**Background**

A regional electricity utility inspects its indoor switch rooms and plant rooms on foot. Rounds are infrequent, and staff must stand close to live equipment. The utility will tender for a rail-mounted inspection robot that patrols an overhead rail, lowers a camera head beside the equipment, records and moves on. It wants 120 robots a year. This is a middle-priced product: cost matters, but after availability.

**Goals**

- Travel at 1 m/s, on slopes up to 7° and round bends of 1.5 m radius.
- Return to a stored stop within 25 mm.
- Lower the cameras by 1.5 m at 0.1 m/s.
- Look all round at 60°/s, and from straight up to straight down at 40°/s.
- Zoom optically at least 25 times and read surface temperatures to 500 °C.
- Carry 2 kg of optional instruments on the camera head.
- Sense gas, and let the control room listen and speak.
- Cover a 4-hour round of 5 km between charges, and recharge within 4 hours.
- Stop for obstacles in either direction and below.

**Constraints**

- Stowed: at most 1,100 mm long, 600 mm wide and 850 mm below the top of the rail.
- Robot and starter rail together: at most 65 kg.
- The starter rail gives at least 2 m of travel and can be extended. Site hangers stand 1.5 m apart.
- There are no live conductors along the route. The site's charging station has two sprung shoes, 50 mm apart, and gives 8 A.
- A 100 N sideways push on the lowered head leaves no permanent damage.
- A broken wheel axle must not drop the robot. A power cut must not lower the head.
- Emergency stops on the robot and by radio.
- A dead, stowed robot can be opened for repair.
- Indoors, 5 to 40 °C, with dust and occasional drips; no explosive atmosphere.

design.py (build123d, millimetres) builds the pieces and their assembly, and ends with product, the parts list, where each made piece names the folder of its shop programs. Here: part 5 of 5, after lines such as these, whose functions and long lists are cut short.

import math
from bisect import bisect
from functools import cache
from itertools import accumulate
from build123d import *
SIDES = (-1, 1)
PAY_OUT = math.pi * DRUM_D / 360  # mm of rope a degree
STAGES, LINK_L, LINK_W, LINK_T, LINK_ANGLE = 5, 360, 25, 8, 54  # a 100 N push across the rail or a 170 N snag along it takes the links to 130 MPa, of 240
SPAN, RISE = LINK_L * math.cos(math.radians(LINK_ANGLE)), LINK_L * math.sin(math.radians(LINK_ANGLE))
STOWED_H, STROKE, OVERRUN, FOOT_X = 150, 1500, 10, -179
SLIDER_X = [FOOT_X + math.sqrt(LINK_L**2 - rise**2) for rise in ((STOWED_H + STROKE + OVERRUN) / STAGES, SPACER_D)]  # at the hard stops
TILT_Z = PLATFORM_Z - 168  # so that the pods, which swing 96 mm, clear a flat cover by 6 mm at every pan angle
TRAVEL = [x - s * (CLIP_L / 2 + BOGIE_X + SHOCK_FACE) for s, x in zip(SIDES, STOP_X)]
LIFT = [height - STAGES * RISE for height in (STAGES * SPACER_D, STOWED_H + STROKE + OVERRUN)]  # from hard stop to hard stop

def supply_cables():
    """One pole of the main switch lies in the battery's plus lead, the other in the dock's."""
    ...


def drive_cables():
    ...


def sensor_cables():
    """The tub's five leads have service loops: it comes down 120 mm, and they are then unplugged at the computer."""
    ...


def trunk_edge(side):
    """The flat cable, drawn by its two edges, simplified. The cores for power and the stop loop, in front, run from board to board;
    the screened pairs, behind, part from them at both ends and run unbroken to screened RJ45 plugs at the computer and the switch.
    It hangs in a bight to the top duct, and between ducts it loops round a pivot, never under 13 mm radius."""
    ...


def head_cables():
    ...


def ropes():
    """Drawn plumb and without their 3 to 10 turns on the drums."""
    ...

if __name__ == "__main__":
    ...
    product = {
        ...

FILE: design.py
        "stops": [
            *({"joint": "travel", "at": at, "between": [f"Shock absorber-{k + 1}", f"End stop-{k + 1}"]} for k, at in enumerate(TRAVEL)),
            {"joint": "drum", "at": LIFT[0] / PAY_OUT, "between": ["Centre spacer-1", "Centre spacer-2"]},
            {"joint": "upper slider", "at": SLIDER_X[0] - FOOT_X - SPAN, "between": ["Upper slider-1", "Slide stop-1"]},
            {"joint": "lower slider", "at": SLIDER_X[0] - FOOT_X - SPAN, "between": ["Lower slider-1", "Slide stop-3"]}],
        "drives": [
            {"joint": "travel", "by": ["Travel motor-1", "Travel rotor-1"], "rated": 160, "peak": 320, "speed": 1000, "brake": True},  # 0.64 N m x 10 x 0.9 on 35 mm; the tyres grip 0.6 x 540 N
            {"joint": "drum", "by": ["Lift motor-1", "Lift rotor-1"], "rated": 13.3, "peak": 26.6, "speed": 165, "brake": True},  # 0.32 N m x 100 x 0.42: 380 N and 100 mm/s on the ropes
            {"joint": "pan", "by": ["Stepper-1", "Stepper rotor-1"], "rated": 1.5, "peak": 2.5, "speed": 60},  # 0.15 N m x 50 x 0.35; at 3.3 degrees of lead the worms lock themselves
            {"joint": "tilt", "by": ["Stepper-2", "Stepper rotor-2"], "rated": 1.5, "peak": 2.5, "speed": 40}],
        "tools": [{"on": "Tilt shaft-1", "at": (0, 0, TILT_Z), "payload_kg": 2}],
        # Supply: battery 25.6 V (29.2 V on charge), 20 Ah, through one pole of the main switch to the power board by 4 mm2, then a 30 A fuse.
        # The dock contacts charge it at 8 A through the other pole, a 10 A fuse and a diode: switched off or tripped, the robot is dead on its dock too.
        # The pack reports charge, current and temperature to the computer on CAN; two inputs see the charger ahead of its fuse and behind it, and so tell a missed docking from a blown fuse.
        # Drive rail, 25.6 V, 15 A: two contactors in series on 4 mm2, then the travel driver (10 A, 20 peak; 15 A fuse, 1.5 mm2) and the lift driver (5 A, 10 peak; 7.5 A fuse, 1 mm2).
        # Each driver feeds its motor and brake by one cable and reads its encoder by another; CAN joins both to the computer.
        # Lift driver's inputs: the stow sensor bars hoisting; the limit sensor and either slack switch bar lowering.
        # Travel driver's inputs: either zone switch, 330 mm or more before a stop, and the stow sensor's second output, unless stowed, hold it to 0.2 m/s and 100 N; each shock absorber's switch bars its direction.
        # Logic rail, 24 V, 2.4 A from the converter behind a 5 A fuse: safety relay, contactor coils, radio stop, the computer with its RFID reader, two scanners and three sonars, and by a 2 A fuse the trunk (0.25 mm2).
        # Head board, 24 V, 1.1 A and 5 V, 0.5 A: sonar, RS-485 gas sensor, speaker, microphone, the switch, and through the slip ring two steppers at 1 A and two home sensors.
        # Each camera has an outlet on it, a 1 A fuse and a two-core lead through the slip ring, and feeds its own two lamps: 7 W zoom, 4 W thermal.
        # Ethernet, 100BASE-TX, touches neither board: screened twisted pairs run from the computer down the trunk to the switch, and from there to each camera.
        # Stop: two channels run from the safety relay through the radio stop, down the trunk through two of the button's contacts and back to the relay, which drops both contactors, and both brakes close; it reports to the computer, and closes again only on
        # the radio's reset key. The button's third contact cuts both stepper drivers, and the head board cuts them too when either channel goes dead; it then waits for the reset and homes again.
        "cables": ropes() + supply_cables() + drive_cables() + sensor_cables() + [trunk_edge(s) for s in SIDES] + head_cables(),
        "show": [
            {"move": {"drum": (STOWED_H - STAGES * RISE) / PAY_OUT}, "seconds": 1.5},
            {"move": {"travel": 850}, "seconds": 1.5},
            {"move": {"drum": -100 / PAY_OUT}, "seconds": 1.5},
            {"move": {"pan": -100, "tilt": 60}, "seconds": 1},
            {"move": {"pan": 0, "tilt": -20}, "seconds": 1}],
        "stands": False,
        "mounted": ["Long rail-1", "Short rail-1"],  # the site's hangers, one at the splice and one every 1.5 m, are left out
        "spec": {"grams": 51000, "volts": 25.6},
    }
